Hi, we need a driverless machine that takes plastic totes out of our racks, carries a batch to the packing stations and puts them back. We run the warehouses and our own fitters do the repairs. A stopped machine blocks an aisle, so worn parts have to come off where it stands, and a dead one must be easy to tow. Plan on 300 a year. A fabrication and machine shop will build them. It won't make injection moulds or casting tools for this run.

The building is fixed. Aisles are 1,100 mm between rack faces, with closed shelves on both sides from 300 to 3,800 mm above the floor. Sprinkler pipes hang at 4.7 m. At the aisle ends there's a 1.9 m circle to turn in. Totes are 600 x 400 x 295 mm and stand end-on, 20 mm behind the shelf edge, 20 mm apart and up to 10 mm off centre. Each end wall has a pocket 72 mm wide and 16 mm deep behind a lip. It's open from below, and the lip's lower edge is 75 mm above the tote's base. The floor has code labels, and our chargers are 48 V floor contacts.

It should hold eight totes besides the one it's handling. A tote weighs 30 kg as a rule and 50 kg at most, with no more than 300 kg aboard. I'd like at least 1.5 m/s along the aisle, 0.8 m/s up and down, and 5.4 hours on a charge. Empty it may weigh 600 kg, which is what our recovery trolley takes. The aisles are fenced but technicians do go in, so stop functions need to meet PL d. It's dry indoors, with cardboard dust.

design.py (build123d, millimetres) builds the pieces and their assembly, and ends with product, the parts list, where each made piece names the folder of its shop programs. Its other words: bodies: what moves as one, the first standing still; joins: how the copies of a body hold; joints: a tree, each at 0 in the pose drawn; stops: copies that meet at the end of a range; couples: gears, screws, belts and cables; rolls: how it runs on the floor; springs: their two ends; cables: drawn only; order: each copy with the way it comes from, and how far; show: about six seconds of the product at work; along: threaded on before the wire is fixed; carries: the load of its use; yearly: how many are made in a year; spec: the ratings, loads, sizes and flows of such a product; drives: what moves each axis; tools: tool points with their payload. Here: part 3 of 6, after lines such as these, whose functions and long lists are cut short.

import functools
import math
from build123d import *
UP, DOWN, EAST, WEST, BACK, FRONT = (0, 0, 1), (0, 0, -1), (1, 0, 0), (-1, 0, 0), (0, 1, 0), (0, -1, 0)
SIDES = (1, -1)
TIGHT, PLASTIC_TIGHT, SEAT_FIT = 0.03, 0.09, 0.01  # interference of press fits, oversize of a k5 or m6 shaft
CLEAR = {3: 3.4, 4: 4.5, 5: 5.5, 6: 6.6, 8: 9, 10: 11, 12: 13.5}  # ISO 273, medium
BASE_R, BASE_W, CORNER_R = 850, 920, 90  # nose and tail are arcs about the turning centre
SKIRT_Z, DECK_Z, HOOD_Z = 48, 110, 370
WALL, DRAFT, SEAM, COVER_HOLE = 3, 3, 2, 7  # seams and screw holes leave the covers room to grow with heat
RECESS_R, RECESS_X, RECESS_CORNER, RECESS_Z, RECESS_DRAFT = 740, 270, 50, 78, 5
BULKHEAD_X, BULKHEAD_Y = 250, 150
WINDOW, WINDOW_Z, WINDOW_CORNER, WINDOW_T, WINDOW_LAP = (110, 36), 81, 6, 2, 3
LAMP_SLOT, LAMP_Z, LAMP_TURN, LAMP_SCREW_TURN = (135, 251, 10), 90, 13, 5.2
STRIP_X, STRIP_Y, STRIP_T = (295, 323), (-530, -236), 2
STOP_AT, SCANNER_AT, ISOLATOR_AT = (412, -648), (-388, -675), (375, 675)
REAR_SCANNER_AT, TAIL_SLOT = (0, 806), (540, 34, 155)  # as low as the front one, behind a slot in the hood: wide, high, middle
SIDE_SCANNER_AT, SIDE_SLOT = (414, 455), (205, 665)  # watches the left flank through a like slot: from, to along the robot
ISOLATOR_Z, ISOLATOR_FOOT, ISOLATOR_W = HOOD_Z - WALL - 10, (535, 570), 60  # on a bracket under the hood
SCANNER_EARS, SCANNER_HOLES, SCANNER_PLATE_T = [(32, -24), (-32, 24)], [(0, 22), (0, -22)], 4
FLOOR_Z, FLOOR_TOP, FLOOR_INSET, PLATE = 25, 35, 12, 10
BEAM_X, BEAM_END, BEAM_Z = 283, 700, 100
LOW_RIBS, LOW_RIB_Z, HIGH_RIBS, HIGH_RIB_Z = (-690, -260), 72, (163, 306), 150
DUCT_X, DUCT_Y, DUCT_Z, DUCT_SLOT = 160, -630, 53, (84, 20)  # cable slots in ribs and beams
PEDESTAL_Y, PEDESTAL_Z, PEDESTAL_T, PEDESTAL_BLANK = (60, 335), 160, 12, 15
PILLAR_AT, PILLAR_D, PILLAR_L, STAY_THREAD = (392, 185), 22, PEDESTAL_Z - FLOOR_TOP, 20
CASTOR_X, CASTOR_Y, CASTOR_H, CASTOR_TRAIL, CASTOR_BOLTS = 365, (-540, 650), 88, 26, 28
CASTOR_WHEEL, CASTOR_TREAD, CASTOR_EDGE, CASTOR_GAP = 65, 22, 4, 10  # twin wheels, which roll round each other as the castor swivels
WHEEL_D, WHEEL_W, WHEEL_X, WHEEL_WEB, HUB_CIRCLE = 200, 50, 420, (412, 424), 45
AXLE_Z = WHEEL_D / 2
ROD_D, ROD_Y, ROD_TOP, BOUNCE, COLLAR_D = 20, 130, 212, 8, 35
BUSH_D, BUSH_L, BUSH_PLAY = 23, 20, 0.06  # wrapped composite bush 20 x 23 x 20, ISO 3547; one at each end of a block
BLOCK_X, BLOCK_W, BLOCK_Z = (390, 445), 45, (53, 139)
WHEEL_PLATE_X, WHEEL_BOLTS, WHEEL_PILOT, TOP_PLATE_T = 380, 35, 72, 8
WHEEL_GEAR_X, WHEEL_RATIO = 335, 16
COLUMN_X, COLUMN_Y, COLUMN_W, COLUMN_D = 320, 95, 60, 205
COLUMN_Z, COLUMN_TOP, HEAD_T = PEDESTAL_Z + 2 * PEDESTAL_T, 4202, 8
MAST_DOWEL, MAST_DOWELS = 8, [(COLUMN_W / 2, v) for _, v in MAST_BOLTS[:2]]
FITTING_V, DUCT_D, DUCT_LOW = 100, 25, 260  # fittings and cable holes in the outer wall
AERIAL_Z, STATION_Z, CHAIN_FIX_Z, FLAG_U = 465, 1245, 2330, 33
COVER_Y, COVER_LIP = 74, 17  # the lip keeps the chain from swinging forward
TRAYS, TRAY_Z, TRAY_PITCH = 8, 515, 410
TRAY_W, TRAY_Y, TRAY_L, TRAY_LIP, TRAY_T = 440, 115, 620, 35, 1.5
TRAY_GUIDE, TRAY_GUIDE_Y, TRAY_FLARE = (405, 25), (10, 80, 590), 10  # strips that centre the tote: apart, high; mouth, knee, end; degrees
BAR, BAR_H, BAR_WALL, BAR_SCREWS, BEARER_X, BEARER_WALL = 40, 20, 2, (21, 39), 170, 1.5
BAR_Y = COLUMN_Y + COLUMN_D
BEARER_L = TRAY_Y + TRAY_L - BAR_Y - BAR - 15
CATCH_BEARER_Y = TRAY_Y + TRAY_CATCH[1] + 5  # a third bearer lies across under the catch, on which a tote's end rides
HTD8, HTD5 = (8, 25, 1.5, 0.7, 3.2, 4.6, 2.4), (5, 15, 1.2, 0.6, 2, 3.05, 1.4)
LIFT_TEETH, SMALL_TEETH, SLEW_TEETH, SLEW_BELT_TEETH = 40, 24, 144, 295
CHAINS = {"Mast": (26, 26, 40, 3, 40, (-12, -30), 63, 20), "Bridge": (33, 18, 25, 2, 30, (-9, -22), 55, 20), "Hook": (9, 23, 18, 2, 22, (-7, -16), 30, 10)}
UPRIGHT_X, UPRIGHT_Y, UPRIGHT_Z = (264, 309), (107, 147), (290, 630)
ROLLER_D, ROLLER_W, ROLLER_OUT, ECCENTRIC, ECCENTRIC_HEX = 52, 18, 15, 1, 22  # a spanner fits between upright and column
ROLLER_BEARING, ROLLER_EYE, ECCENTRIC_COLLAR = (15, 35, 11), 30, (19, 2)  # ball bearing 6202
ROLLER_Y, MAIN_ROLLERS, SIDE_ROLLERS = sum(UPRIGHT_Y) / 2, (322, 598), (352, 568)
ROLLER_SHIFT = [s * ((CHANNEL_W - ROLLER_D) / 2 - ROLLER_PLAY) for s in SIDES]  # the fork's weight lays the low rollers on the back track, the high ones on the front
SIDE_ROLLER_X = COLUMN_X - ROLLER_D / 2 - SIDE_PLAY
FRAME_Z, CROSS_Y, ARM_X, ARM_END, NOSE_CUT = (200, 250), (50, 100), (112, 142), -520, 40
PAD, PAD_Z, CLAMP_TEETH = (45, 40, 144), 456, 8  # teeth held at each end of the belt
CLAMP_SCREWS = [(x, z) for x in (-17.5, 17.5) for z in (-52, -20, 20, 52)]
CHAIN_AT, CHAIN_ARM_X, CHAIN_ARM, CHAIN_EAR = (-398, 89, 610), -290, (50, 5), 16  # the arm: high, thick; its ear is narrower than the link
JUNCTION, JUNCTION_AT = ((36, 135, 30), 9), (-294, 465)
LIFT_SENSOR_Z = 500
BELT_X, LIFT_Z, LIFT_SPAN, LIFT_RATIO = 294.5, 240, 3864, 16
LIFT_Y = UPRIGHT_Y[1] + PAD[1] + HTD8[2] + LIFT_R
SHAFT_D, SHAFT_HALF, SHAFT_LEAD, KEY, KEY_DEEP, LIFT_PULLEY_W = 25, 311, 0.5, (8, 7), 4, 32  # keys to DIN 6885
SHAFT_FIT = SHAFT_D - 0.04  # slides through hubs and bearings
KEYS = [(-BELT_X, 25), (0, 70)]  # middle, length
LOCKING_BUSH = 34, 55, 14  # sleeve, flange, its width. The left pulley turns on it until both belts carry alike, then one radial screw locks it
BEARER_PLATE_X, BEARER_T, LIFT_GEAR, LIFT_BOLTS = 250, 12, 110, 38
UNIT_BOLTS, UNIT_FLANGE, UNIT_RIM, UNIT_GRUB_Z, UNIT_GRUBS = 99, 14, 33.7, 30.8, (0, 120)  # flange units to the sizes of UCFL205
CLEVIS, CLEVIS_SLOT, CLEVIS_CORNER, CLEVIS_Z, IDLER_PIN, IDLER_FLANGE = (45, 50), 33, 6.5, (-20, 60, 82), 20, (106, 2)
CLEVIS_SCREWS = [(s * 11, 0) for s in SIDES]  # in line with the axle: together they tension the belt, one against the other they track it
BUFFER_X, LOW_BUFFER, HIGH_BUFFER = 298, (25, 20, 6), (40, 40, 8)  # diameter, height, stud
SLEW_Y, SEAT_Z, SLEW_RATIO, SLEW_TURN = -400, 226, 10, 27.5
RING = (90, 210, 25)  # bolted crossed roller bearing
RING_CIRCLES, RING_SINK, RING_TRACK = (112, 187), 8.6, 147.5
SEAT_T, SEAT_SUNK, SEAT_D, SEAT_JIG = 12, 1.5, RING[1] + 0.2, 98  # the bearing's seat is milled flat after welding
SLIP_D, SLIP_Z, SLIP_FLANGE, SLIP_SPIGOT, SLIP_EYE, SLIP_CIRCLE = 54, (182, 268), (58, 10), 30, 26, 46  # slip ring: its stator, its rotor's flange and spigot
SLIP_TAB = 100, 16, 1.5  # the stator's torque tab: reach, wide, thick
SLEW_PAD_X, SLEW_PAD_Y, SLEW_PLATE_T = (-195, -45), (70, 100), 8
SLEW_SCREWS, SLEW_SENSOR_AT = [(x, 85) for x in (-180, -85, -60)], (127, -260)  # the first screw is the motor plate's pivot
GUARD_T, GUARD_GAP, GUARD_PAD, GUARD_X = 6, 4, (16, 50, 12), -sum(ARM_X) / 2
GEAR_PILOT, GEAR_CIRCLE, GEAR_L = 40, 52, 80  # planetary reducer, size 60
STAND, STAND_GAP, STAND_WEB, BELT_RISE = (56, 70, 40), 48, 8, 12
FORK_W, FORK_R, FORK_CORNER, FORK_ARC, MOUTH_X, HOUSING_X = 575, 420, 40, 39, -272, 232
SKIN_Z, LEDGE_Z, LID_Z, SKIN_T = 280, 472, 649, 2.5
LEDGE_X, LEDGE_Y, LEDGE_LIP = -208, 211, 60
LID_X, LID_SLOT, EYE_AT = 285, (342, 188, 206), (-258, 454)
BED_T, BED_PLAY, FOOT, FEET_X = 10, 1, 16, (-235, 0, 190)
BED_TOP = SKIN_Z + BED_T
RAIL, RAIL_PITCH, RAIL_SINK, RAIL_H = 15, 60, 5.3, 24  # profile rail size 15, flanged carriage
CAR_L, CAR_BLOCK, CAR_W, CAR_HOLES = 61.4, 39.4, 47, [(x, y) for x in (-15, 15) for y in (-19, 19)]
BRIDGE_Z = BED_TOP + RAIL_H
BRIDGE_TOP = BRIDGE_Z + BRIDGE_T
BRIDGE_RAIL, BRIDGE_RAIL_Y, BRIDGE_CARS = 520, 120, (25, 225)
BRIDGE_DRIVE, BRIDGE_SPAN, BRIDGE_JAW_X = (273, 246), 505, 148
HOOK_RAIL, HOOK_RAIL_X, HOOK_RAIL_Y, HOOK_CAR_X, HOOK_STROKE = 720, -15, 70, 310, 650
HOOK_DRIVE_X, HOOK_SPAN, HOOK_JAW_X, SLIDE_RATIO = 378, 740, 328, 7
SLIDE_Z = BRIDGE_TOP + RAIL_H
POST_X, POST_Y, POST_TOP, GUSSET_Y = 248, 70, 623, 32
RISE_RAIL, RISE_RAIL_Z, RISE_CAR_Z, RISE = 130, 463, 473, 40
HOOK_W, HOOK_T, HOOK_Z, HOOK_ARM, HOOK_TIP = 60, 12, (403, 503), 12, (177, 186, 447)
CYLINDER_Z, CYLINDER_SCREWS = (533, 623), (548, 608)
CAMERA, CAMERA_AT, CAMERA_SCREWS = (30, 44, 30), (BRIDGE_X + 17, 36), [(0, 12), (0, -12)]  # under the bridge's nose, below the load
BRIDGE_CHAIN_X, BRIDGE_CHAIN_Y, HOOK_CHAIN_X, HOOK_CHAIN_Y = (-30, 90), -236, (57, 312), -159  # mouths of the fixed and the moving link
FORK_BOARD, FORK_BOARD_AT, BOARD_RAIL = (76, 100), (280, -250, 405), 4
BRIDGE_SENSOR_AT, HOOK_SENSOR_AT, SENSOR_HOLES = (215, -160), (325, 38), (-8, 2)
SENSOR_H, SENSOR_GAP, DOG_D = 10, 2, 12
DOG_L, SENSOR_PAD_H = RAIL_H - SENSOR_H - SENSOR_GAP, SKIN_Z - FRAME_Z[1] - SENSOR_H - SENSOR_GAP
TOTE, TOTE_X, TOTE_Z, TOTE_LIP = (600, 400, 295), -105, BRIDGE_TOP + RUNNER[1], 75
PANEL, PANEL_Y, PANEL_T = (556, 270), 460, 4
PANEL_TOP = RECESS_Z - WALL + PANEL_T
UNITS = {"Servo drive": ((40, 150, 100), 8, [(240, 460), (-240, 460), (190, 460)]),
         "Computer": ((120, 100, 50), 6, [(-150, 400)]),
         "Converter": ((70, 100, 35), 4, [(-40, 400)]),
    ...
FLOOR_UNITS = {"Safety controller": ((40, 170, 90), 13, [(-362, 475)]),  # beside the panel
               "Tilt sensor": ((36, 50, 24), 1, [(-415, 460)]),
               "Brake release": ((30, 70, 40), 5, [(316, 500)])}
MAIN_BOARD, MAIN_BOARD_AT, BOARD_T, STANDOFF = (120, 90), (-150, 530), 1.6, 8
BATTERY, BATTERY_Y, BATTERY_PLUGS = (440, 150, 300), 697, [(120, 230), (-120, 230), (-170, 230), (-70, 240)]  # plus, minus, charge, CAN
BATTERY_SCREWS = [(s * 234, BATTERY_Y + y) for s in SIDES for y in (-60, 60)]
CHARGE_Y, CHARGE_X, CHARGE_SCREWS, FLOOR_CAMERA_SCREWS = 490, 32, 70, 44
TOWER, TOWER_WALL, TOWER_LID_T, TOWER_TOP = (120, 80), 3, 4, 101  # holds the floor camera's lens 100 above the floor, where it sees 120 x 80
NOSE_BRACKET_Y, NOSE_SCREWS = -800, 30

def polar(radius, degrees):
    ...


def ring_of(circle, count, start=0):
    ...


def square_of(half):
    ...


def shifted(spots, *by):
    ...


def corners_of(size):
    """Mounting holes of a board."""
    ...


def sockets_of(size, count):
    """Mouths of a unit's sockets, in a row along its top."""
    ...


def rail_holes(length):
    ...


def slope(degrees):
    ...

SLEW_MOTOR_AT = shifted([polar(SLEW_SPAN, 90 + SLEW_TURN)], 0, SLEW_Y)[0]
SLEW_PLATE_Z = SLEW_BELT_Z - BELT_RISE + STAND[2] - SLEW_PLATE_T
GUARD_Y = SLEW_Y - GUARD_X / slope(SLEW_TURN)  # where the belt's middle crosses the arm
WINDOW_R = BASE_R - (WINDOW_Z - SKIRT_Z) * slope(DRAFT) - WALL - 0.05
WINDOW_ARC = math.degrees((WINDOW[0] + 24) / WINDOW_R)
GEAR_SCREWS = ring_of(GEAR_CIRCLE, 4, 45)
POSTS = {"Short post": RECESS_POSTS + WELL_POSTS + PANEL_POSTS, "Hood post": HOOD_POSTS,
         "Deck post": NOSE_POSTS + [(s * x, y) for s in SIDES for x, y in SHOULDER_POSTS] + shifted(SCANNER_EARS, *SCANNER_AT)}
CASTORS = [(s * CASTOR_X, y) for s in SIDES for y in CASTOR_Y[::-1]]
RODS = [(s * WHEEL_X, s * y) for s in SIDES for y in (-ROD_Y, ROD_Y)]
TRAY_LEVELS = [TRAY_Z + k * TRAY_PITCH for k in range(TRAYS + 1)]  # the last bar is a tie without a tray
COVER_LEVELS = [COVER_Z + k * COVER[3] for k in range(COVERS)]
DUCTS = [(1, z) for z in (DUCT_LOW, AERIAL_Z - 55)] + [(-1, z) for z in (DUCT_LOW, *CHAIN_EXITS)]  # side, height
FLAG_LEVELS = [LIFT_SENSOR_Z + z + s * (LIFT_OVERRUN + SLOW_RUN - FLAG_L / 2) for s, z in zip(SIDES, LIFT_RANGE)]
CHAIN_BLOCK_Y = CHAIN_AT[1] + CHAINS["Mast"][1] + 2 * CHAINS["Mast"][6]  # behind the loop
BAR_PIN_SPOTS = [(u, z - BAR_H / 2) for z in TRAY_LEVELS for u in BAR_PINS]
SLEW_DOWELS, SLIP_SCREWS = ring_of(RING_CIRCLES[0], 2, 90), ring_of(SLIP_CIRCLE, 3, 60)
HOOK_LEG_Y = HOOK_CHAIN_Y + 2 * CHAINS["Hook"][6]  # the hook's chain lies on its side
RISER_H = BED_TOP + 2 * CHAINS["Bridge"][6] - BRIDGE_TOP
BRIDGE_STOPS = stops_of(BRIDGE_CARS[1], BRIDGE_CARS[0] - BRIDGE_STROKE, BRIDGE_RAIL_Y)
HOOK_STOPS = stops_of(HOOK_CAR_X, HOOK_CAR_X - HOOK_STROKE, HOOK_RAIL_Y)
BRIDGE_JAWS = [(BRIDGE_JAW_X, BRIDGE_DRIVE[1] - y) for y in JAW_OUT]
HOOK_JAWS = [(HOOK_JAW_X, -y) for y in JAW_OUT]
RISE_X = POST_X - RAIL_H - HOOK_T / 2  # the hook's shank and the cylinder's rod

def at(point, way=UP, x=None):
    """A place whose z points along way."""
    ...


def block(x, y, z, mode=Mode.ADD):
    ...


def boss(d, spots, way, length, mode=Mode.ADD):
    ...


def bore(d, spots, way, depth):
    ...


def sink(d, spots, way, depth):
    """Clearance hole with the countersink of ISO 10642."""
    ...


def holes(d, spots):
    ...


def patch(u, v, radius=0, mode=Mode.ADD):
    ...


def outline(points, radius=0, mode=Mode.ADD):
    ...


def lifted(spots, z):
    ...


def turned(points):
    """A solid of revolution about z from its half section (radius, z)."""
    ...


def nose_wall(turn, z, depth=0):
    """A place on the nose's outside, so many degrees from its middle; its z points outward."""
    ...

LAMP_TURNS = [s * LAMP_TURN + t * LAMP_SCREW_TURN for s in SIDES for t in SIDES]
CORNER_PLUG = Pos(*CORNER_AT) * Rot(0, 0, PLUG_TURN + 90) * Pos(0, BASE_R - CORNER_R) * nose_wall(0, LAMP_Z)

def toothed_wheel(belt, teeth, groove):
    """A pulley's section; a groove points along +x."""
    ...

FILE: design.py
def make_lamp():
    inner, sweep = lambda z: BASE_R - (z - SKIRT_Z) * slope(DRAFT) - WALL, LAMP_SCREW_TURN + 0.7
    with BuildPart() as part:
        with BuildSketch(Plane.YZ.rotated((0, 0, -sweep))):
            outline([(depth - inner(z), z) for depth, z in ((0, LAMP_Z - 9), (14, LAMP_Z - 9), (14, LAMP_Z + 9), (0, LAMP_Z + 9))])
        revolve(axis=Axis.Z, revolution_arc=2 * sweep)
        with Locations(*[nose_wall(s * LAMP_SCREW_TURN, LAMP_Z, WALL + 6) for s in SIDES]):
            Cylinder(2.5, 14, mode=Mode.SUBTRACT)
    return part.part


def make_scanner():
    with BuildPart() as part:
        with BuildSketch():
            RectangleRounded(52, 66, 8)
        extrude(amount=12)
        add(turned([(0, 12), (33, 12), (33, 26), (30, 28), (27, 54), (30, 56), (30, 64), (24, 70), (0, 70)]))
        boss(12, [(0, 0, 0)], DOWN, 14)
        block((-12, 12), (-34, -28), (15, 22))  # status window
        bore(4, lifted(SCANNER_HOLES, 0), UP, 9)
    return part.part


def stem_room(x, y, z):
    """Where a switch holds the stem of its button or knob."""
    bore(8.2, [(x, y, z)], DOWN, 4)
    bore(12.2, [(x, y, z - 4)], DOWN, 7)


def stem():
    boss(8, [(0, 0, 0)], DOWN, 4.1)
    boss(12, [(0, 0, -4.1)], DOWN, 3)


def switch_case(wide, deep):
    """A 22 mm panel device: collar, threaded neck, and contacts that pass through its nut."""
    boss(wide, [(0, 0, 0)], UP, 8)
    boss(22, [(0, 0, 0)], DOWN, 16)
    boss(20, [(0, 0, -16)], DOWN, deep - 16)


def make_stop_button():
    with BuildPart() as part:
        switch_case(28, 38)
        stem_room(0, 0, 8)
    return part.part


def make_isolator():
    """Its key goes in by a bayonet, and comes out only when it is off."""
    with BuildPart() as part:
        switch_case(50, 50)
        bore(12.2, [(0, 0, 8)], DOWN, 7)
        block((-2.2, 2.2), (-9, 9), (1, 8), Mode.SUBTRACT)
        bore(18.6, [(0, 0, 1)], UP, 3.1)
    return part.part


def make_stop_head():
    with BuildPart() as part:
        add(turned([(0, 0), (9, 0), (9, 4), (12, 6), (12, 11), (9, 14), (0, 15)]))
        stem()
    return part.part


def make_isolator_knob():
    """The key, switched on; its origin is the isolator's."""
    top = HOOD_Z + 1 - ISOLATOR_Z
    with BuildPart() as part:
        boss(12, [(0, 0, 1)], UP, top - 1)
        block((-8.8, 8.8), (-2, 2), (1, 4))
        boss(44, [(0, 0, top)], UP, 7)
        block((-28, 28), (-6, 6), (top + 7, top + 21))
    return part.part


def make_station():
    with BuildPart() as part:
        with BuildSketch():
            RectangleRounded(56, 80, 8)
        extrude(amount=26)
        block((-12, 12), (-56, 56), (0, 3))
        boss(18, [(0, -24, 26)], UP, 4)  # lit start button
        boss(19, [(28, 16, 13)], EAST, 5)  # key switch that releases the brakes
        block((32, 33), (12, 20), (12, 14), Mode.SUBTRACT)
        boss(14, [(28, -16, 13)], EAST, 10)  # rescue socket, M12
        boss(17, [(34, -16, 13)], EAST, 12)  # its cap, which bridges the stop circuit
        stem_room(0, 14, 26)
        bore(CLEAR[5], [(0, s * 48, 0) for s in SIDES], UP, 3)
    return part.part


def make_aerial():
    return turned([(0, -12), (3.15, -12), (3.15, 0), (6.5, 0), (6.5, 24), (4.5, 60), (3.5, 110), (0, 113)])


def make_unit(size, sockets):
    """A boxed unit with a foot at each end."""
    wide, long, high = size
    with BuildPart() as part:
        block((-wide / 2, wide / 2), (-long / 2, long / 2), (0, high))
        fillet(part.edges().filter_by(Axis.Z), 3)
        block((-9, 9), (-long / 2 - 15, long / 2 + 15), (0, 3))
        bore(CLEAR[4], [(0, s * (long / 2 + 8), 0) for s in SIDES], UP, 3)
        boss(12, sockets_of(size, sockets), DOWN, 6)
        if long >= 100:  # cooling fins
            for k in range(int(high // 8) - 1):
                for s in SIDES:
                    block((s * (wide / 2 - 4), s * wide), (6 - long / 2, long / 2 - 6), (6 + 8 * k, 10 + 8 * k), Mode.SUBTRACT)
    return part.part


def make_battery():
    wide, deep, high = BATTERY
    with BuildPart() as part:
        block((-wide / 2, wide / 2), (-deep / 2, deep / 2), (0, high))
        fillet(part.edges().filter_by(Axis.Z), 8)
        block((-wide / 2 - 25, wide / 2 + 25), (-72, 72), (0, 4))
        bore(CLEAR[8], lifted(shifted(BATTERY_SCREWS, 0, -BATTERY_Y), 0), UP, 4)
        boss(20, [(x, -deep / 2, z) for x, z in BATTERY_PLUGS], FRONT, 8)
    return part.part


def make_charge_block():
    with BuildPart() as part:
        block((-CHARGE_SCREWS - 12, CHARGE_SCREWS + 12), (-50, 50), (-8, 0))
        bore(CLEAR[5], [(s * CHARGE_SCREWS, 0, 0) for s in SIDES], DOWN, 8)
        bore(10, [(s * CHARGE_X, 0, 0) for s in SIDES], DOWN, 8)
    return part.part


def make_charge_contact():
    with BuildPart() as part:
        block((-20, 20), (-45, 45), (-3, 0))
        chamfer(part.edges().group_by(Axis.Z)[0].filter_by(Axis.X), 2)
        boss(10, [(0, 0, 0)], UP, 20)  # terminal stud
        boss(17, [(0, 0, 8)], UP, 5)  # its nut, behind the block
    return part.part


def make_floor_camera():
    with BuildPart() as part:
        block((-34, 34), (-34, 34), (0, 34))
        block((-FLOOR_CAMERA_SCREWS - 8, FLOOR_CAMERA_SCREWS + 8), (-12, 12), (0, 3))
        boss(46, [(0, 0, 0)], DOWN, 4)  # ring light
        bore(20, [(0, 0, -4)], UP, 3)
        bore(CLEAR[4], [(s * FLOOR_CAMERA_SCREWS, 0, 0) for s in SIDES], UP, 3)
    return part.part


def make_camera(wide, high, deep, apart, lenses):
    """Looks along +z, and is screwed to from behind."""
    with BuildPart() as part:
        with BuildSketch():
            RectangleRounded(wide, high, 6)
        extrude(amount=deep)
        bore(14, [(x, 0, deep) for x in lenses], DOWN, 2)
        bore(4, [(s * apart, 0, 0) for s in SIDES], UP, 9)
    return part.part


def make_shelf_camera():
    """Looks along -x, and hangs by its top face."""
    deep, wide, high = CAMERA
    with BuildPart() as part:
        block((-deep / 2, deep / 2), (-wide / 2, wide / 2), (-high, 0))
        fillet(part.edges().filter_by(Axis.X), 4)
        bore(14, [(-deep / 2, s * 10, -high / 2) for s in SIDES], EAST, 2)
        bore(4, lifted(CAMERA_SCREWS, 0), DOWN, 9)
    return part.part


def make_home_sensor():
    with BuildPart() as part:
        block((-14, 14), (-6, 6), (0, SENSOR_H))
        bore(CLEAR[3], [(u, 0, 0) for u in SENSOR_HOLES], UP, SENSOR_H)
        bore(6, [(u, 0, SENSOR_H) for u in SENSOR_HOLES], DOWN, 4)
    return part.part


def make_tote_sensor():
    with BuildPart() as part:
        block((-10, 10), (-16, 16), (0, 14))
        bore(5, [(0, 0, 0)], UP, 11)
        bore(8, [(0, -9, 14)], DOWN, 1)
    return part.part


def make_castor_plate():
    with BuildPart() as part:
        add(turned([(0, 0), (50, 0), (50, -8), (30, -8), (30, -15.9), (8, -15.9), (8, -20), (0, -20)]))
        bore(8, lifted(square_of(CASTOR_BOLTS), 0), DOWN, 8)
    return part.part


def make_castor_fork():
    """One leg between the two wheels."""
    axle, half = CASTOR_WHEEL / 2 - CASTOR_H, CASTOR_GAP / 2 + CASTOR_TREAD + 0.2
    with BuildPart() as part:
        with BuildSketch(Plane.YZ):
            outline([(-28, -17), (34, -17), (CASTOR_TRAIL + 14, axle - 14), (CASTOR_TRAIL - 14, axle - 14)], 4)
        extrude(amount=CASTOR_GAP / 2 - 0.2, both=True)
        boss(70, [(0, 0, -16)], DOWN, 4)
        bore(16.2, [(0, 0, -16)], DOWN, 4)
        for s in SIDES:
            boss(12, [(0, CASTOR_TRAIL, axle)], (s, 0, 0), half)
            boss(18, [(s * half, CASTOR_TRAIL, axle)], (s, 0, 0), 2)
    return part.part


def make_castor_wheel():
    with BuildPart() as part:
        Cylinder(CASTOR_WHEEL / 2, CASTOR_TREAD)
        fillet(part.edges().filter_by(GeomType.CIRCLE), CASTOR_EDGE)
        Hole(6.05)
    return part.part


def make_wheel_rim():
    """Its origin is the middle of the tread."""
    half, (inner, outer) = WHEEL_W / 2, (x - WHEEL_X for x in WHEEL_WEB)
    with BuildPart() as part:
        add(turned([(12.5, inner), (78, inner), (80, -half), (86, -half), (86, half), (80, half), (78, outer), (12.5, outer)]))
        bore(32, lifted(ring_of(110, 6), outer), DOWN, outer - inner)
        bore(CLEAR[6], lifted(ring_of(HUB_CIRCLE, 8), outer), DOWN, outer - inner)
    return part.part


def make_wheel_tread():
    half, r = WHEEL_W / 2, WHEEL_D / 2
    return turned([(86, -half), (r - 3, -half), (r, 3 - half), (r, half - 3), (r - 3, half), (86, half)])


# Servo motors: flange, stator length, brake length, encoder length, shaft, the shaft's reach into the reducer
MOTORS = {"Wheel": (80, 120, 40, 30, 19, 52.5), "Lift": (110, 140, 50, 35, 22, 71.5), "Slew": (60, 80, 30, 35, 12, 44), "Slide": (60, 80, 30, 35, 12, 44)}


def motor_section(flange):
    with BuildSketch() as section:
        Rectangle(flange, flange)
        chamfer(section.vertices(), flange / 7)
    return section.sketch


def make_stator(kind):
    flange, length, _, _, shaft, _ = MOTORS[kind]
    with BuildPart() as part:
        extrude(motor_section(flange), amount=length)
        block((-flange / 2, flange / 2), (-flange / 2, flange / 2), (0, 8))
        bore(shaft + 0.1, [(0, 0, 0)], UP, length)
        bore(flange / 2 + 1, [(0, 0, 14)], UP, length - 28)
    return part.part


def make_brake(kind):
    flange, start, length, _, shaft, _ = MOTORS[kind]
    with BuildPart() as part:
        extrude(Pos(0, 0, start) * motor_section(flange - 2), amount=length)
        Hole(shaft / 2 + 0.1, 2 * (start + length))
    return part.part


def plug_end(kind, side=1):
    """Where the power lead (side 1) or the signal lead (-1) leaves its gland, in the motor's frame; their plugs are at the far end."""
    flange, *lengths, _, _ = MOTORS[kind]
    return side * flange / 5, 0, sum(lengths) + 12


def make_encoder(kind):
    flange, stator, brake, length, shaft, _ = MOTORS[kind]
    with BuildPart() as part:
        extrude(Pos(0, 0, stator + brake) * motor_section(flange - 4), amount=length)
        bore(shaft + 0.2, [(0, 0, stator + brake)], UP, 12)
        boss(18, [plug_end(kind, s) for s in SIDES], DOWN, 12)
    return part.part


def make_rotor(kind):
    flange, stator, brake, _, shaft, reach = MOTORS[kind]
    with BuildPart() as part:
        boss(shaft, [(0, 0, -reach)], UP, reach + stator + brake + 10)
        boss(flange / 2, [(0, 0, 14.1)], UP, stator - 28.2)
    return part.part


def make_inline_reducer():
    with BuildPart() as part:
        boss(60, [(0, 0, 0)], UP, GEAR_L)
        block((-30, 30), (-30, 30), (GEAR_L - 25, GEAR_L))
        boss(GEAR_PILOT, [(0, 0, 0)], DOWN, 3)
        bore(14.1, [(0, 0, -3)], UP, GEAR_L + 3)
        bore(46, [(0, 0, 20)], UP, 30)
        bore(5, lifted(GEAR_SCREWS, 0), UP, 11)
    return part.part

def make_inline_output():
    with BuildPart() as part:
        boss(14, [(0, 0, -37)], UP, 60)
        boss(45, [(0, 0, 20.1)], UP, 29.8)  # planet carrier
        bore(13, [(0, 0, 50)], DOWN, 15)
        block((0, 9), (-2.5, 2.5), (-35, -11))  # key 5 x 5
    return part.part


def make_wheel_reducer():
    face = WHEEL_PLATE_X - WHEEL_GEAR_X
    with BuildPart() as part:
        block((-40, face), (-45, 45), (-45, 45))
        fillet(part.edges().filter_by(Axis.X), 6)
        boss(70, [(0, 45, 0)], BACK, 25)
        block((-40, 40), (70, 85), (-40, 40))
        boss(WHEEL_PILOT, [(face, 0, 0)], EAST, 8)
        bore(63.1, [(-30, 0, 0)], EAST, 100)
        bore(76, [(-30, 0, 0)], EAST, 18)
        bore(20, [(0, 0, 0)], BACK, 85)
        bore(6, [(face, y, z) for y, z in square_of(WHEEL_BOLTS)], WEST, 13)
    return part.part


def make_wheel_output():
    face = WHEEL_WEB[0] - WHEEL_GEAR_X
    with BuildPart() as part:
        boss(63, [(face, 0, 0)], WEST, face + 29.9)
        boss(75, [(-29.9, 0, 0)], EAST, 17.8)
        boss(24.96, [(face, 0, 0)], EAST, 8)
        bore(6, [(face, y, z) for y, z in ring_of(HUB_CIRCLE, 8)], WEST, 16)
    return part.part


def make_lift_reducer():
    half = LIFT_GEAR / 2
    with BuildPart() as part:
        Box(LIFT_GEAR, LIFT_GEAR, LIFT_GEAR)
        fillet(part.edges().filter_by(Axis.X), 10)
        boss(90, [(0, half, 0)], BACK, 25)
        block((-half, half), (half + 25, half + 40), (-half, half))
        bore(45.1, [(-half, 0, 0)], EAST, LIFT_GEAR)
        bore(82, [(-40, 0, 0)], EAST, 20)
        bore(23, [(0, 0, 0)], BACK, half + 40)
        bore(8, [(half, y, z) for y, z in square_of(LIFT_BOLTS)], WEST, 14)
    return part.part


def keyed_bore(half):
    """Along x, for the lift shaft and its key."""
    bore(SHAFT_D, [(-half, 0, 0)], EAST, 2 * half)
    block((-half, half), (-KEY[0] / 2, KEY[0] / 2), (0, SHAFT_D / 2 + 3.3), Mode.SUBTRACT)


def make_lift_output():
    with BuildPart() as part:
        boss(45, [(-75, 0, 0)], EAST, 130)
        boss(81, [(-39.9, 0, 0)], EAST, 19.8)
        keyed_bore(75)
        bore(6, [(-66, 0, 0)], FRONT, 25)
    return part.part


def make_flange_housing():
    with BuildPart() as part:
        with BuildSketch():
            Circle(34)
            with Locations((UNIT_BOLTS / 2, 0), (-UNIT_BOLTS / 2, 0)):
                Circle(15.5)
            make_hull()
            holes(16, [(s * UNIT_BOLTS / 2, 0) for s in SIDES])
        extrude(amount=UNIT_FLANGE)
        boss(62, [(0, 0, UNIT_FLANGE)], UP, 27 - UNIT_FLANGE)
        bore(UNIT_RIM + 0.1, [(0, 0, 0)], UP, 27)
        bore(44.2, [(0, 0, 12)], UP, 8)  # the row of balls
    return part.part


def make_flange_ring():
    with BuildPart() as part:
        boss(UNIT_RIM, [(0, 0, 1.7)], UP, 34.1)
        boss(44, [(0, 0, 12.05)], UP, 7.9)
        Hole(SHAFT_D / 2, 80)
        for turn in UNIT_GRUBS:
            bore(6, [(0, 0, UNIT_GRUB_Z)], (*polar(1, turn), 0), 20)
    return part.part


def make_bearing_outer():
    """Outer ring, balls and seals of the 6202; the seals lie a little deep."""
    (_, outside, wide), seal = ROLLER_BEARING, 15.2
    return turned([(10.75, 0.4), (seal, 0.4), (seal, 0), (outside / 2, 0), (outside / 2, wide), (seal, wide), (seal, wide - 0.4), (10.75, wide - 0.4)])


def pulley(belt, teeth, groove, flange, rim):
    """Teeth and flanges, about the belt's middle."""
    face = belt[1] + 2
    with BuildPart() as part:
        extrude(toothed_wheel(belt, teeth, groove), amount=face / 2, both=True)
        for s in SIDES:
            boss(flange, [(0, 0, s * face / 2)], (0, 0, s), rim)
    return part.part


def make_lift_pulley():
    with BuildPart() as part:
        add(pulley(HTD8, LIFT_TEETH, 5.2, 110, 2.5), rotation=(0, 90, 0))
        keyed_bore(LIFT_PULLEY_W / 2)
        bore(6, [(0, 0, 0)], FRONT, 30)
        bore(7, [(0, -30, 0)], FRONT, 30)
    return part.part


def make_phasing_pulley():
    with BuildPart() as part:
        add(pulley(HTD8, LIFT_TEETH, 5.2, 110, 2.5), rotation=(0, 90, 0))
        bore(LOCKING_BUSH[0], [(-LIFT_PULLEY_W / 2, 0, 0)], EAST, LIFT_PULLEY_W)
    return part.part


def make_locking_bush():
    """As tightened: its sleeve has swelled against shaft and pulley. Its origin is the pulley's."""
    (sleeve, flange, wide), half = LOCKING_BUSH, LIFT_PULLEY_W / 2
    with BuildPart() as part:
        boss(sleeve + TIGHT, [(-half, 0, 0)], EAST, LIFT_PULLEY_W)
        boss(flange, [(-half, 0, 0)], WEST, wide)
        bore(SHAFT_FIT - TIGHT, [(half, 0, 0)], WEST, LIFT_PULLEY_W + wide)
        boss(10, [(-half - wide / 2, 0, flange / 2 - 2)], UP, 5)  # its pressure screw
        with BuildSketch(Plane((-half - wide / 2, 0, flange / 2 + 3))):
            RegularPolygon(2.5, 6, major_radius=False)
        extrude(amount=-4, mode=Mode.SUBTRACT)
    return part.part


def make_lift_idler():
    with BuildPart() as part:
        add(pulley(HTD8, LIFT_TEETH, 5.2, *IDLER_FLANGE))
        Hole(14.05)
        Cylinder(18.05, 10, mode=Mode.SUBTRACT)
    return part.part


def make_lift_idler_sleeve():
    with BuildPart() as part:
        Cylinder(14, CLEVIS_SLOT - 0.1)
        Cylinder(18, 9.9)
        Hole((IDLER_PIN + SEAT_FIT) / 2)
    return part.part


def make_small_pulley():
    with BuildPart() as part:
        add(pulley(HTD5, SMALL_TEETH, 3.1, 42, 1.5))
        boss(27, [(0, 0, 10)], UP, 8)
        Hole(7, 40)
        block((0, 9.3), (-2.5, 2.5), (-20, 20), Mode.SUBTRACT)
        bore(5, [(0, 0, 14)], WEST, 14)
    return part.part


def make_small_idler():
    with BuildPart() as part:
        add(pulley(HTD5, SMALL_TEETH, 3.1, 42, 1.5))
        Hole(8.05, 20)
        Cylinder(10.05, 6, mode=Mode.SUBTRACT)
    return part.part


def make_small_idler_sleeve():
    with BuildPart() as part:
        boss(16, [(0, 0, -BELT_RISE)], UP, BELT_RISE + 10.5)
        Cylinder(10, 5.9)
        sink(6, [(0, 0, 10.5)], DOWN, 30)
    return part.part


def make_belt(belt, teeth1, teeth2, span):
    """A closed loop round a pulley at the origin and one at x = span; a tooth lies on -x."""
    pitch, width, back, land, depth, root, tip = belt
    r1, r2 = teeth1 * pitch / math.tau, teeth2 * pitch / math.tau
    slant = math.asin((r1 - r2) / span)
    wrap1, run, wrap2 = r1 * (math.pi / 2 + slant), span * math.cos(slant), r2 * (math.pi / 2 - slant)
    half = wrap1 + run + wrap2

    def point(s, out):
        way, s = (1, s) if s <= half else (-1, 2 * half - s)
        if s < wrap1:
            x, y = -(r1 + out) * math.cos(s / r1), (r1 + out) * math.sin(s / r1)
        elif s < wrap1 + run:
            x, y = (r1 + out) * math.sin(slant) + (s - wrap1) * math.cos(slant), (r1 + out) * math.cos(slant) - (s - wrap1) * math.sin(slant)
        else:
            x, y = span + (r2 + out) * math.cos((half - s) / r2), (r2 + out) * math.sin((half - s) / r2)
        return x, way * y

    tooth = [(-root / 2, -land), (-tip / 2, -land - depth), (tip / 2, -land - depth), (root / 2, -land)]
    inside = [point((k * pitch + u) % (2 * half), out) for k in range(round(2 * half / pitch)) for u, out in tooth]
    a, b = point(wrap1, back), point(wrap1 + run, back)
    with BuildLine() as rim:
        Line(a, b)
        ThreePointArc(b, point(half, back), (b[0], -b[1]))
        Line((b[0], -b[1]), (a[0], -a[1]))
        ThreePointArc((a[0], -a[1]), point(0, back), a)
    return Solid.extrude(Pos(0, 0, -width / 2) * Face(rim.wire(), [Wire.make_polygon(inside)]), (0, 0, width))


def make_belt_clamp():
    """The belt's back lies at y = 0."""
    wide, _, high = PAD
    land = HTD8[2] + HTD8[3]
    with BuildPart() as part:
        block((-wide / 2, wide / 2), (land, 12), (-high / 2 + 4, high / 2 - 4))
        for k in range(-CLAMP_TEETH, CLAMP_TEETH + 1):
            block((-wide, wide), (0, land + HTD8[4] + 0.2), (k * HTD8[0] - 2.5, k * HTD8[0] + 2.5), Mode.SUBTRACT)
        bore(CLEAR[5], [(x, 12, z) for x, z in CLAMP_SCREWS], FRONT, 12)
    return part.part


def make_chain_end(chain, screw):
    wide, high, long, wall, ear, screws, _, _ = CHAINS[chain]
    with BuildPart() as part:
        block((-wide / 2, wide / 2), (0, high), (0, long))
        block((wall - wide / 2, wide / 2 - wall), (wall, high - wall), (0, long), Mode.SUBTRACT)
        block((-wide / 2, wide / 2), (0, wall), (-ear, 0))
        bore(CLEAR[screw], [(0, 0, z) for z in screws], BACK, wall)
    return part.part


def make_slip_stator():
    """Its springy tab takes the torque and nothing else."""
    (low, high), (reach, wide, t), under = SLIP_Z, SLIP_TAB, SEAT_Z + SEAT_SUNK - SEAT_T
    with BuildPart() as part:
        boss(SLIP_D, [(0, 0, low)], UP, high - low)
        block((-wide / 2, wide / 2), (-reach - wide / 2, 0), (under - t, under))
        bore(SLIP_SPIGOT + 0.1, [(0, 0, high)], DOWN, 60)
        bore(SLIP_SPIGOT + 8.2, [(0, 0, high - 9.9)], DOWN, 40.2)
        bore(CLEAR[5], [(0, -reach, under)], DOWN, t)
    return part.part


def make_slip_rotor():
    (flange, thick), high = SLIP_FLANGE, SLIP_Z[1]
    with BuildPart() as part:
        boss(SLIP_SPIGOT, [(0, 0, high - 58)], UP, BED_TOP - high + 58)
        boss(SLIP_SPIGOT + 8, [(0, 0, high - 10)], DOWN, 40)  # the rings
        boss(flange, [(0, 0, SKIN_Z)], DOWN, thick)
        bore(SLIP_EYE, [(0, 0, BED_TOP)], DOWN, BED_T + 8)
        bore(4, lifted(SLIP_SCREWS, SKIN_Z), DOWN, thick)
    return part.part


def make_ring_outer():
    track, (_, outside, wide) = RING_TRACK / 2, RING
    with BuildPart() as part:
        add(turned([(track + 0.25, 0), (outside / 2, 0), (outside / 2, wide), (track + 0.25, wide), (track + 0.25, wide / 2 + 7), (track + 7.25, wide / 2), (track + 0.25, wide / 2 - 7)]))
        with Locations(*lifted(ring_of(RING_CIRCLES[1], 12, 15), wide)):
            CounterBoreHole(CLEAR[8] / 2, 7, RING_SINK)
    return part.part


def make_ring_inner():
    track, (inside, _, wide) = RING_TRACK / 2, RING
    with BuildPart() as part:
        add(turned([(inside / 2, 0), (track, 0), (track, wide / 2 - 7), (track + 7, wide / 2), (track, wide / 2 + 7), (track, wide), (inside / 2, wide)]))
        bore(8, lifted(ring_of(RING_CIRCLES[0], 12, 15), 0), UP, wide)
    return part.part


def rail_section(play):
    edge, waist = RAIL / 2 + play, 5.5 + play
    half = [(edge, -play), (edge, 6.75), (waist, 8.7), (waist, 10.2), (edge, 12), (edge, RAIL + play)]
    with BuildSketch(Plane.YZ) as section:
        outline(half + [(-y, z) for y, z in half[::-1]])
    return section.sketch


def make_rail(length):
    with BuildPart() as part:
        extrude(rail_section(0), amount=length / 2, both=True)
        with Locations(*[(x, 0, RAIL) for x in rail_holes(length)]):
            CounterBoreHole(CLEAR[4] / 2, 3.75, RAIL_SINK)
    return part.part


def make_rail_carriage():
    with BuildPart() as part:
        block((-CAR_L / 2, CAR_L / 2), (-15.5, 15.5), (4.3, RAIL_H - 1))  # end caps with wipers
        block((-CAR_BLOCK / 2, CAR_BLOCK / 2), (-16, 16), (4.3, RAIL_H))
        block((-CAR_BLOCK / 2, CAR_BLOCK / 2), (-CAR_W / 2, CAR_W / 2), (RAIL_H - 9, RAIL_H))
        extrude(rail_section(0.1), amount=CAR_L, both=True, mode=Mode.SUBTRACT)
        bore(5, lifted(CAR_HOLES, RAIL_H), DOWN, 9)
    return part.part


def make_cylinder():
    """Its origin is on the rod's axis, at the hook's top."""
    (low, high), back = (z - HOOK_Z[1] for z in CYLINDER_Z), POST_X - RISE_X
    with BuildPart() as part:
        block((-14, back), (-14, 14), (low, high))
        bore(8.1, [(0, 0, low)], UP, 12)
        bore(14.1, [(0, 0, low + 10)], UP, RISE + 8)
        bore(4, [(back, 0, z - HOOK_Z[1]) for z in CYLINDER_SCREWS], WEST, 9)
    return part.part


def make_cylinder_rod():
    nut = CYLINDER_Z[0] - HOOK_Z[1] + 10 + RISE
    return turned([(0, -8), (2.5, -8), (2.5, 0), (4, 0), (4, nut), (7, nut), (7, nut + 8), (0, nut + 8)])


def make_tote():
    (long, wide, high), lip, wall = TOTE, TOTE_LIP, 2.5
    x, y = long / 2, wide / 2
    with BuildPart() as part:
        with BuildSketch():
            RectangleRounded(long - 40, wide - 24, 12)
        extrude(amount=high)
        for z, thick in ((high - 4, 4), (high - 45, 4)):  # rim and stacking ledge
            with BuildSketch(Plane.XY.offset(z)):
                RectangleRounded(long, wide, 20)
            extrude(amount=thick)
        with BuildSketch():
            for u in (-252, -170, 170, 252):  # full ribs
                patch((u - 1.5, u + 1.5), (2 - y, y - 2))
            for v in (-110, 110):
                patch((2 - x, x - 2), (v - 1.5, v + 1.5))
        extrude(amount=high - 4)
        for u in (-128, -86, 0, 86, 128):  # short ribs
            block((u - 1.5, u + 1.5), (2 - y, y - 2), (high - 110, high - 4))
        for s in SIDES:
            block((s * 86, s * 170), (2 - y, y - 2), (high - 113, high - 110))
            block((s * 252, s * (x - 10)), (2 - y, y - 2), (0, high - 108))  # corner posts
            block((s * (x - 25), s * x), (-108, 108), (lip + 30, lip + 34))  # the hook's pocket
            block((s * (x - 4), s * x), (-108, 108), (lip, lip + 34))
            for t in SIDES:
                block((s * (x - 25), s * x), (t * 38, t * 72), (20, 50))
        block((-252, 252), (2 - y, y - 2), (50, 54))
        for s in SIDES:
            block((s * (x - 20), s * x), (-36, 36), (0, lip), Mode.SUBTRACT)
            block((s * (x - 20), s * (x - 4)), (-36, 36), (0, lip + 30), Mode.SUBTRACT)
            block((s * (x - 20), s * x), (-160, 160), (lip + 34, high - 100), Mode.SUBTRACT)
            bore(12, [(u, s * y, high - 140) for u in (-270, 266)], (0, -s, 0), 9)
            bore(8, [(t * 260, s * y, high - 20) for t in SIDES], (0, -s, 0), 20)  # holes for a lid's ties
        with BuildSketch(Plane.XY.offset(4)):
            RectangleRounded(long - 40 - 2 * wall, wide - 24 - 2 * wall, 12 - wall)
            for u in (-128, -86, 0, 86, 128):  # grooves for dividers
                patch((u - 2, u + 2), (13 - y, y - 13))
            patch((21 - x, x - 21), (-2, 2))
        extrude(amount=high, mode=Mode.SUBTRACT)
    return part.part


# Where the copies stand. The robot's left is +x.
FORK = Pos(0, SLEW_Y)
HALVES = [Rot(0, 0, 0), Rot(0, 0, 180)]
LIFT_AXIS = Pos(0, LIFT_Y, LIFT_Z)
WHEEL_GEARS = [Pos(WHEEL_GEAR_X, 0, AXLE_Z), Pos(-WHEEL_GEAR_X, 0, AXLE_Z) * Rot(0, 180, 0)]
WHEELS = [gear * at((WHEEL_X - WHEEL_GEAR_X, 0, 0), EAST) for gear in WHEEL_GEARS]
BLOCKS = [half * Pos(WHEEL_X, y, BLOCK_Z[0]) for half in HALVES for y in (-ROD_Y, ROD_Y)]
COLUMNS = [Pos(s * COLUMN_X, COLUMN_Y, COLUMN_Z) for s in SIDES]
FLANGE_UNITS = [LIFT_AXIS * at((s * BEARER_PLATE_X, 0, 0), (-s, 0, 0)) for s in SIDES]
IDLERS = [LIFT_AXIS * Pos(s * BELT_X, 0, LIFT_SPAN) for s in SIDES]
PADS = [Pos(s * BELT_X, UPRIGHT_Y[1] + PAD[1], PAD_Z) for s in SIDES]
ROLLERS = ([at((s * (UPRIGHT_X[1] + ROLLER_OUT), ROLLER_Y + y, z), (s, 0, 0), UP) for s in SIDES for y, z in zip(ROLLER_SHIFT, MAIN_ROLLERS)]
           + [at((s * SIDE_ROLLER_X, UPRIGHT_Y[1] + ROLLER_OUT, z), BACK, UP) for s in SIDES for z in SIDE_ROLLERS])
STANDS = [FORK * Pos(*BRIDGE_DRIVE, BED_TOP), FORK * Pos(HOOK_DRIVE_X, 0, BRIDGE_TOP)]
GEARS = [Pos(*SLEW_MOTOR_AT, SLEW_PLATE_Z + SLEW_PLATE_T)] + [stand * Pos(0, 0, STAND[2]) for stand in STANDS]  # slew, bridge, hook
OUTPUTS = [GEARS[0] * Rot(0, 0, 90 + SLEW_TURN + 180 / SMALL_TEETH), *GEARS[1:]]
PINIONS = [output * Pos(0, 0, BELT_RISE - STAND[2]) for output in OUTPUTS]
SMALL_IDLERS = [stand * Pos(-span, 0, BELT_RISE) for stand, span in zip(STANDS, (BRIDGE_SPAN, HOOK_SPAN))]
MOTOR_PLACES = {"Wheel": [gear * at((0, 85, 0), BACK, UP) for gear in WHEEL_GEARS], "Lift": [LIFT_AXIS * at((0, LIFT_GEAR / 2 + 40, 0), BACK)],
                "Slew": [GEARS[0] * Pos(0, 0, GEAR_L)], "Slide": [gear * Pos(0, 0, GEAR_L) * Rot(0, 0, 90) for gear in GEARS[1:]]}
BRIDGE_RAILS = [FORK * Pos(0, s * BRIDGE_RAIL_Y, BED_TOP) for s in SIDES]
HOOK_RAILS = [FORK * Pos(HOOK_RAIL_X, s * HOOK_RAIL_Y, BRIDGE_TOP) for s in SIDES]
RISE_RAILS = [FORK * at((POST_X, 0, RISE_RAIL_Z), WEST, UP)]
BRIDGE_CARRIAGES = [rail * Pos(x, 0) for rail in BRIDGE_RAILS for x in BRIDGE_CARS]
HOOK_CARRIAGES = [rail * Pos(HOOK_CAR_X - HOOK_RAIL_X, 0) for rail in HOOK_RAILS]
RISE_CARRIAGES = [RISE_RAILS[0] * Pos(RISE_CAR_Z - RISE_RAIL_Z, 0)]
JAWS = [[FORK * Pos(*BRIDGE_JAWS[k], BRIDGE_Z), FORK * Pos(*HOOK_JAWS[k], SLIDE_Z)] for k in (0, 1)]
LEDGES = [FORK * Pos((HOUSING_X + LEDGE_X) / 2, 0) * half * Pos(0, LEDGE_Y) for half in HALVES]
TOTE_SENSORS = [FORK * at((EYE_AT[0], s * (FORK_W / 2 - SKIN_T), EYE_AT[1]), (0, -s, 0), (s, 0, 0)) for s in SIDES]
HOME_SENSORS = [at((UPRIGHT_X[1] - 12, UPRIGHT_Y[0], LIFT_SENSOR_Z), FRONT, DOWN), at((*SLEW_SENSOR_AT, FRAME_Z[1] + SENSOR_PAD_H), UP, BACK),
                FORK * at((*BRIDGE_SENSOR_AT, BED_TOP), UP, WEST), FORK * Pos(*HOOK_SENSOR_AT, BRIDGE_TOP)]  # lift (flags), slew (the bed's window), bridge and hook (dogs)
END_STOPS = [FORK * Pos(0, 0, z) * stop for z, stops in ((BED_TOP, BRIDGE_STOPS), (BRIDGE_TOP, HOOK_STOPS)) for stop in stops]
GUARD = Pos(GUARD_X, GUARD_Y, FRAME_Z[1])
SCANNERS = [Pos(*SCANNER_AT, DECK_Z)] + [Pos(*place, DECK_Z) * Rot(0, 0, 90) for place in (REAR_SCANNER_AT, SIDE_SCANNER_AT)]
SAFETY_BOARD = Pos(*MAIN_BOARD_AT, PANEL_TOP - PANEL_T + STANDOFF)
IO_BOARD = FORK * at(FORK_BOARD_AT, BACK, WEST) * Pos(0, 0, STANDOFF)
SHELF_CAMERA = FORK * Pos(*CAMERA_AT, BRIDGE_Z)
DEPTH_CAMERA = at((0, NOSE_BRACKET_Y, WINDOW_Z), FRONT)
STATION = at((COLUMN_X + COLUMN_W, COLUMN_Y + FITTING_V, STATION_Z), EAST)
AERIAL = Pos(COLUMN_X + COLUMN_W, COLUMN_Y + FITTING_V, AERIAL_Z)
CHAIN_ENDS = [at((CHAIN_AT[0], CHAIN_BLOCK_Y, CHAIN_FIX_Z), DOWN, EAST), at(CHAIN_AT, DOWN, WEST)]  # fixed, moving; the loop hangs between them
BRIDGE_LINKS = [FORK * at((x + CHAINS["Bridge"][2], BRIDGE_CHAIN_Y, z), WEST, FRONT) for x, z in zip(BRIDGE_CHAIN_X, (BED_TOP, BRIDGE_TOP + RISER_H))]
HOOK_LINKS = [FORK * at((x + CHAINS["Hook"][2], y, z), WEST, across) for x, (y, z, across) in zip(HOOK_CHAIN_X, ((HOOK_CHAIN_Y, BRIDGE_TOP, FRONT), (HOOK_LEG_Y, SLIDE_Z, BACK)))]
CHAIN_BLOCK_AT = Pos(-COLUMN_X - COLUMN_W, CHAIN_BLOCK_Y, CHAIN_FIX_Z)
TRAY_BEARERS = [*[Pos(s * BEARER_X, BAR_Y + BAR) for s in SIDES], Pos(BEARER_L / 2, CATCH_BEARER_Y) * Rot(0, 0, 90)]  # two behind the bar, one under the catch
JUNCTION_BOX = at((JUNCTION_AT[0], UPRIGHT_Y[0], JUNCTION_AT[1]), FRONT)
FLAGS = [Pos(COLUMN_X + FLAG_U, COLUMN_Y, z) for z in FLAG_LEVELS]


def on(frames, spots, z=0, way=UP):
    """Places at these spots in each of the frames, or in the product's if there is none."""
    return [frame * at((*spot, z)[:3], way) for frame in frames or [Pos()] for spot in spots]


def across(spots, x=COLUMN_X, y=COLUMN_Y):
    """Spots from a column's inner front corner, on both columns."""
    return [(s * (x + u), y + v) for s in SIDES for u, v in spots]


def rail_screws(rails, length):
    return on(rails, [(x, 0) for x in rail_holes(length)], RAIL - RAIL_SINK)


def link_screws(chain, links):
    return on(links, [(0, CHAINS[chain][3], z) for z in CHAINS[chain][5]], way=BACK)


ORIGIN = [(0, 0)]
PLACES = {
    "Floor plate": [Pos(0, 0, FLOOR_Z)],
    "Beam": on(None, [(BEAM_X, 0), (-BEAM_X - PLATE, 0)], FLOOR_TOP),
    "Low rib": on(None, [(0, y) for y in LOW_RIBS], FLOOR_TOP),
    "High rib": on(None, [(0, y) for y in HIGH_RIBS], FLOOR_TOP),
    "Pedestal web": on(None, [(s * (BEAM_X + PLATE + 50), HIGH_RIBS[1] - PLATE) for s in SIDES], FLOOR_TOP),
    "Pedestal": [COLUMNS[0] * Pos(0, 0, -2 * PEDESTAL_T)],
    "Right pedestal": [COLUMNS[1] * Pos(0, 0, -2 * PEDESTAL_T)],
    "Bearing plate": on([LIFT_AXIS], [(BEARER_PLATE_X, 0), (-BEARER_PLATE_X - BEARER_T, 0)]),
    "Torque plate": on([LIFT_AXIS], [(LIFT_GEAR / 2, 0)]),
    "Castor pot": on(None, CASTORS, FLOOR_TOP),
    "Castor cap": on(None, CASTORS, CASTOR_H),
    "Camera tower": [Pos(0, 0, FLOOR_TOP)],
    "Tower lid": [Pos(0, 0, TOWER_TOP - TOWER_LID_T)],
    **{name: on(None, spots, FLOOR_Z) for name, spots in POSTS.items()},
    "Duct guard": [at((-DUCT_X, y, DUCT_Z), FRONT) for y in (*LOW_RIBS, HIGH_RIBS[0])] + [at((s * BEAM_X, DUCT_Y, DUCT_Z), (-s, 0, 0)) for s in SIDES],
    "Castor plate": on(None, CASTORS, CASTOR_H),
    "Castor fork": on(None, CASTORS, CASTOR_H),
    "Castor wheel": on([Pos(*castor) for castor in CASTORS], [(s * (CASTOR_GAP + CASTOR_TREAD) / 2, CASTOR_TRAIL) for s in SIDES], CASTOR_WHEEL / 2, EAST),
    "Pillar": on(None, across([PILLAR_AT], 0, 0), FLOOR_TOP),
    "Guide rod": on(None, RODS, FLOOR_TOP),
    "Stop collar": on(None, RODS, FLOOR_TOP),
    "Bush block": BLOCKS,
    "Plain bush": [place for block_at in BLOCKS for place in (block_at, block_at * Pos(0, 0, BLOCK_Z[1] - BLOCK_Z[0] - BUSH_L))],
    "Spring": on(None, RODS, BLOCK_Z[1]),
    "Wheel plate": on(HALVES, [(WHEEL_PLATE_X, 0)], AXLE_Z),
    "Top plate": [Pos(WHEEL_X, 0, ROD_TOP), Pos(-WHEEL_X, 0, ROD_TOP + TOP_PLATE_T) * Rot(0, 180, 0)],
    "Tie spacer": on(None, across([PILLAR_AT], 0, 0), PEDESTAL_Z + PEDESTAL_T),
    "Wheel reducer": WHEEL_GEARS,
    "Wheel output": WHEEL_GEARS,
    "Wheel rim": WHEELS,
    "Wheel tread": WHEELS,
    **{f"{kind} {part}": places for kind, places in MOTOR_PLACES.items() for part in ("stator", "rotor", "brake", "encoder")},
    "Panel": [Pos(0, PANEL_Y, PANEL_TOP - PANEL_T)],
    **{name: on(None, spots, PANEL_TOP) for name, (*_, spots) in UNITS.items()},
    **{name: on(None, spots, FLOOR_TOP) for name, (*_, spots) in FLOOR_UNITS.items()},
    "Safety board": [SAFETY_BOARD],
    "Standoff": on([SAFETY_BOARD], corners_of(MAIN_BOARD), -STANDOFF) + on([IO_BOARD], corners_of(FORK_BOARD), -STANDOFF),
    "Battery": [Pos(0, BATTERY_Y, FLOOR_TOP)],
    "Charge block": [Pos(0, CHARGE_Y, FLOOR_Z)],
    "Charge contact": on(None, [(s * CHARGE_X, CHARGE_Y) for s in SIDES], FLOOR_Z - 8),
    "Floor camera": [Pos(0, 0, TOWER_TOP)],
    "Camera bracket": [Pos(0, NOSE_BRACKET_Y, FLOOR_TOP)],
    "Depth camera": [DEPTH_CAMERA],
    "Bumper": HALVES,
    "Nose cover": [Pos()],
    "Left shoulder": [Pos()],
    "Right shoulder": [Pos()],
    "Hood": [Pos()],
    "Well cover": [Pos(0, BULKHEAD_Y + WALL, RECESS_Z - WALL)],
    "Window": [Pos(0, -WINDOW_R, WINDOW_Z) * Rot(-DRAFT, 0, 0) * Pos(0, WINDOW_R) * Rot(0, 0, -WINDOW_ARC / 2)],
    "Lamp": [Rot(0, 0, s * LAMP_TURN) for s in SIDES],
    "Lamp washer": [nose_wall(turn, LAMP_Z) for turn in LAMP_TURNS],
    "Deck strip": [Pos(STRIP_X[0], STRIP_Y[0], DECK_Z)],
    "Corner plug": [CORNER_PLUG],
    "Scanner plate": SCANNERS[:1],
    "Scanner bracket": [Pos(*place, FLOOR_TOP) * half for place, half in zip((REAR_SCANNER_AT, SIDE_SCANNER_AT), HALVES)],
    "Scanner": on(SCANNERS, ORIGIN, SCANNER_PLATE_T),
    "Stop ring": [Pos(*STOP_AT, DECK_Z)],
    "Stop button": [Pos(*STOP_AT, DECK_Z + 1)],
    "Stop head": [Pos(*STOP_AT, DECK_Z + 9)],
    "Isolator bracket": [Pos(*ISOLATOR_AT, FLOOR_TOP)],
    "Isolator": [Pos(*ISOLATOR_AT, ISOLATOR_Z)],
    "Isolator knob": [Pos(*ISOLATOR_AT, ISOLATOR_Z)],
    "Panel nut": [Pos(*STOP_AT, DECK_Z - WALL - 6), Pos(*ISOLATOR_AT, ISOLATOR_Z - SCANNER_PLATE_T - 6)],
    "Left column": COLUMNS[:1],
    "Right column": COLUMNS[1:],
    "Foot plate": [COLUMNS[0] * Pos(0, 0, -PEDESTAL_T), COLUMNS[1] * Rot(0, 180, 0)],
    "Mast dowel": on(None, across(MAST_DOWELS), PEDESTAL_Z),

    "Grommet": [at((s * (COLUMN_X + COLUMN_W), COLUMN_Y + FITTING_V, z), (s, 0, 0)) for s, z in DUCTS],
    "Head plate": [Pos(0, COLUMN_Y, COLUMN_TOP)],
    "Clevis": IDLERS,
    "Lock nut": on(IDLERS, CLEVIS_SCREWS, COLUMN_TOP - LIFT_Z - LIFT_SPAN, DOWN),
    "Idler pin": on(IDLERS, [(-CLEVIS[0] / 2, 0)], 0, EAST),
    "Lift idler": on(IDLERS, ORIGIN, 0, EAST),
    "Lift idler sleeve": on(IDLERS, ORIGIN, 0, EAST),
    "Low buffer": on(None, [(s * BUFFER_X, ROLLER_Y) for s in SIDES], PEDESTAL_Z + PEDESTAL_T),
    "High buffer": on(None, [(s * BUFFER_X, ROLLER_Y) for s in SIDES], COLUMN_TOP, DOWN),
    "Lift shaft": [LIFT_AXIS],
    "Pulley key": on([LIFT_AXIS], [(KEYS[0][0], 0)], SHAFT_D / 2 - KEY_DEEP),
    "Reducer key": on([LIFT_AXIS], ORIGIN, SHAFT_D / 2 - KEY_DEEP),
    "Lift reducer": [LIFT_AXIS],
    "Lift output": [LIFT_AXIS],
    "Flange housing": FLANGE_UNITS,
    "Flange ring": FLANGE_UNITS,
    "Flange washer": on(FLANGE_UNITS, [(s * UNIT_BOLTS / 2, 0) for s in SIDES], UNIT_FLANGE),
    "Lift pulley": [LIFT_AXIS * Pos(-BELT_X, 0)],
    "Phasing pulley": [LIFT_AXIS * Pos(BELT_X, 0)],
    "Locking bush": [LIFT_AXIS * Pos(BELT_X, 0)],
    "Lift belt": [LIFT_AXIS * at((s * BELT_X, 0, 0), EAST, UP) for s in SIDES],
    "Limit flag": FLAGS,
    "Aerial bracket": [AERIAL],
    "Aerial": on([AERIAL], [(16, 0)], 38),
    "Aerial nut": on([AERIAL], [(16, 0)], 33),
    "Station": [STATION],
    "Station head": on([STATION], [(0, 14)], 26),
    "Chain end": CHAIN_ENDS,
    "Chain block": [CHAIN_BLOCK_AT],
    "Chain cover": [Pos(-COLUMN_X - COLUMN_W, COVER_Y, z) for z in COVER_LEVELS],
    "Tray": on(None, [(0, TRAY_Y, z) for z in TRAY_LEVELS[:TRAYS]]),
    "Tray guide": [Pos(0, TRAY_Y, z + TRAY_T + TRAY_GUIDE[1] / 2) * Rot(0, turn, 0) * Pos(TRAY_GUIDE[0] / 2, 0) for z in TRAY_LEVELS[:TRAYS] for turn in (0, 180)],
    "Bar pin": on(None, [(s * (COLUMN_X + u), BAR_Y + BAR, z) for u, z in BAR_PIN_SPOTS for s in SIDES], way=FRONT),
    "Tray bar": on(None, [(0, BAR_Y + BAR / 2, z - BAR_H / 2) for z in TRAY_LEVELS]),
    "Bar insert": on(None, [(s * (COLUMN_X + COLUMN_W / 2), BAR_Y + BAR / 2, z - BAR_H / 2) for z in TRAY_LEVELS for s in SIDES]),
    "Tray bearer": [Pos(0, 0, z - BAR_H / 2) * place for z in TRAY_LEVELS[:TRAYS] for place in TRAY_BEARERS],
    "Left upright": [Pos(UPRIGHT_X[1], UPRIGHT_Y[1], UPRIGHT_Z[0])],
    "Right upright": [Pos(-UPRIGHT_X[1], UPRIGHT_Y[1], UPRIGHT_Z[0])],
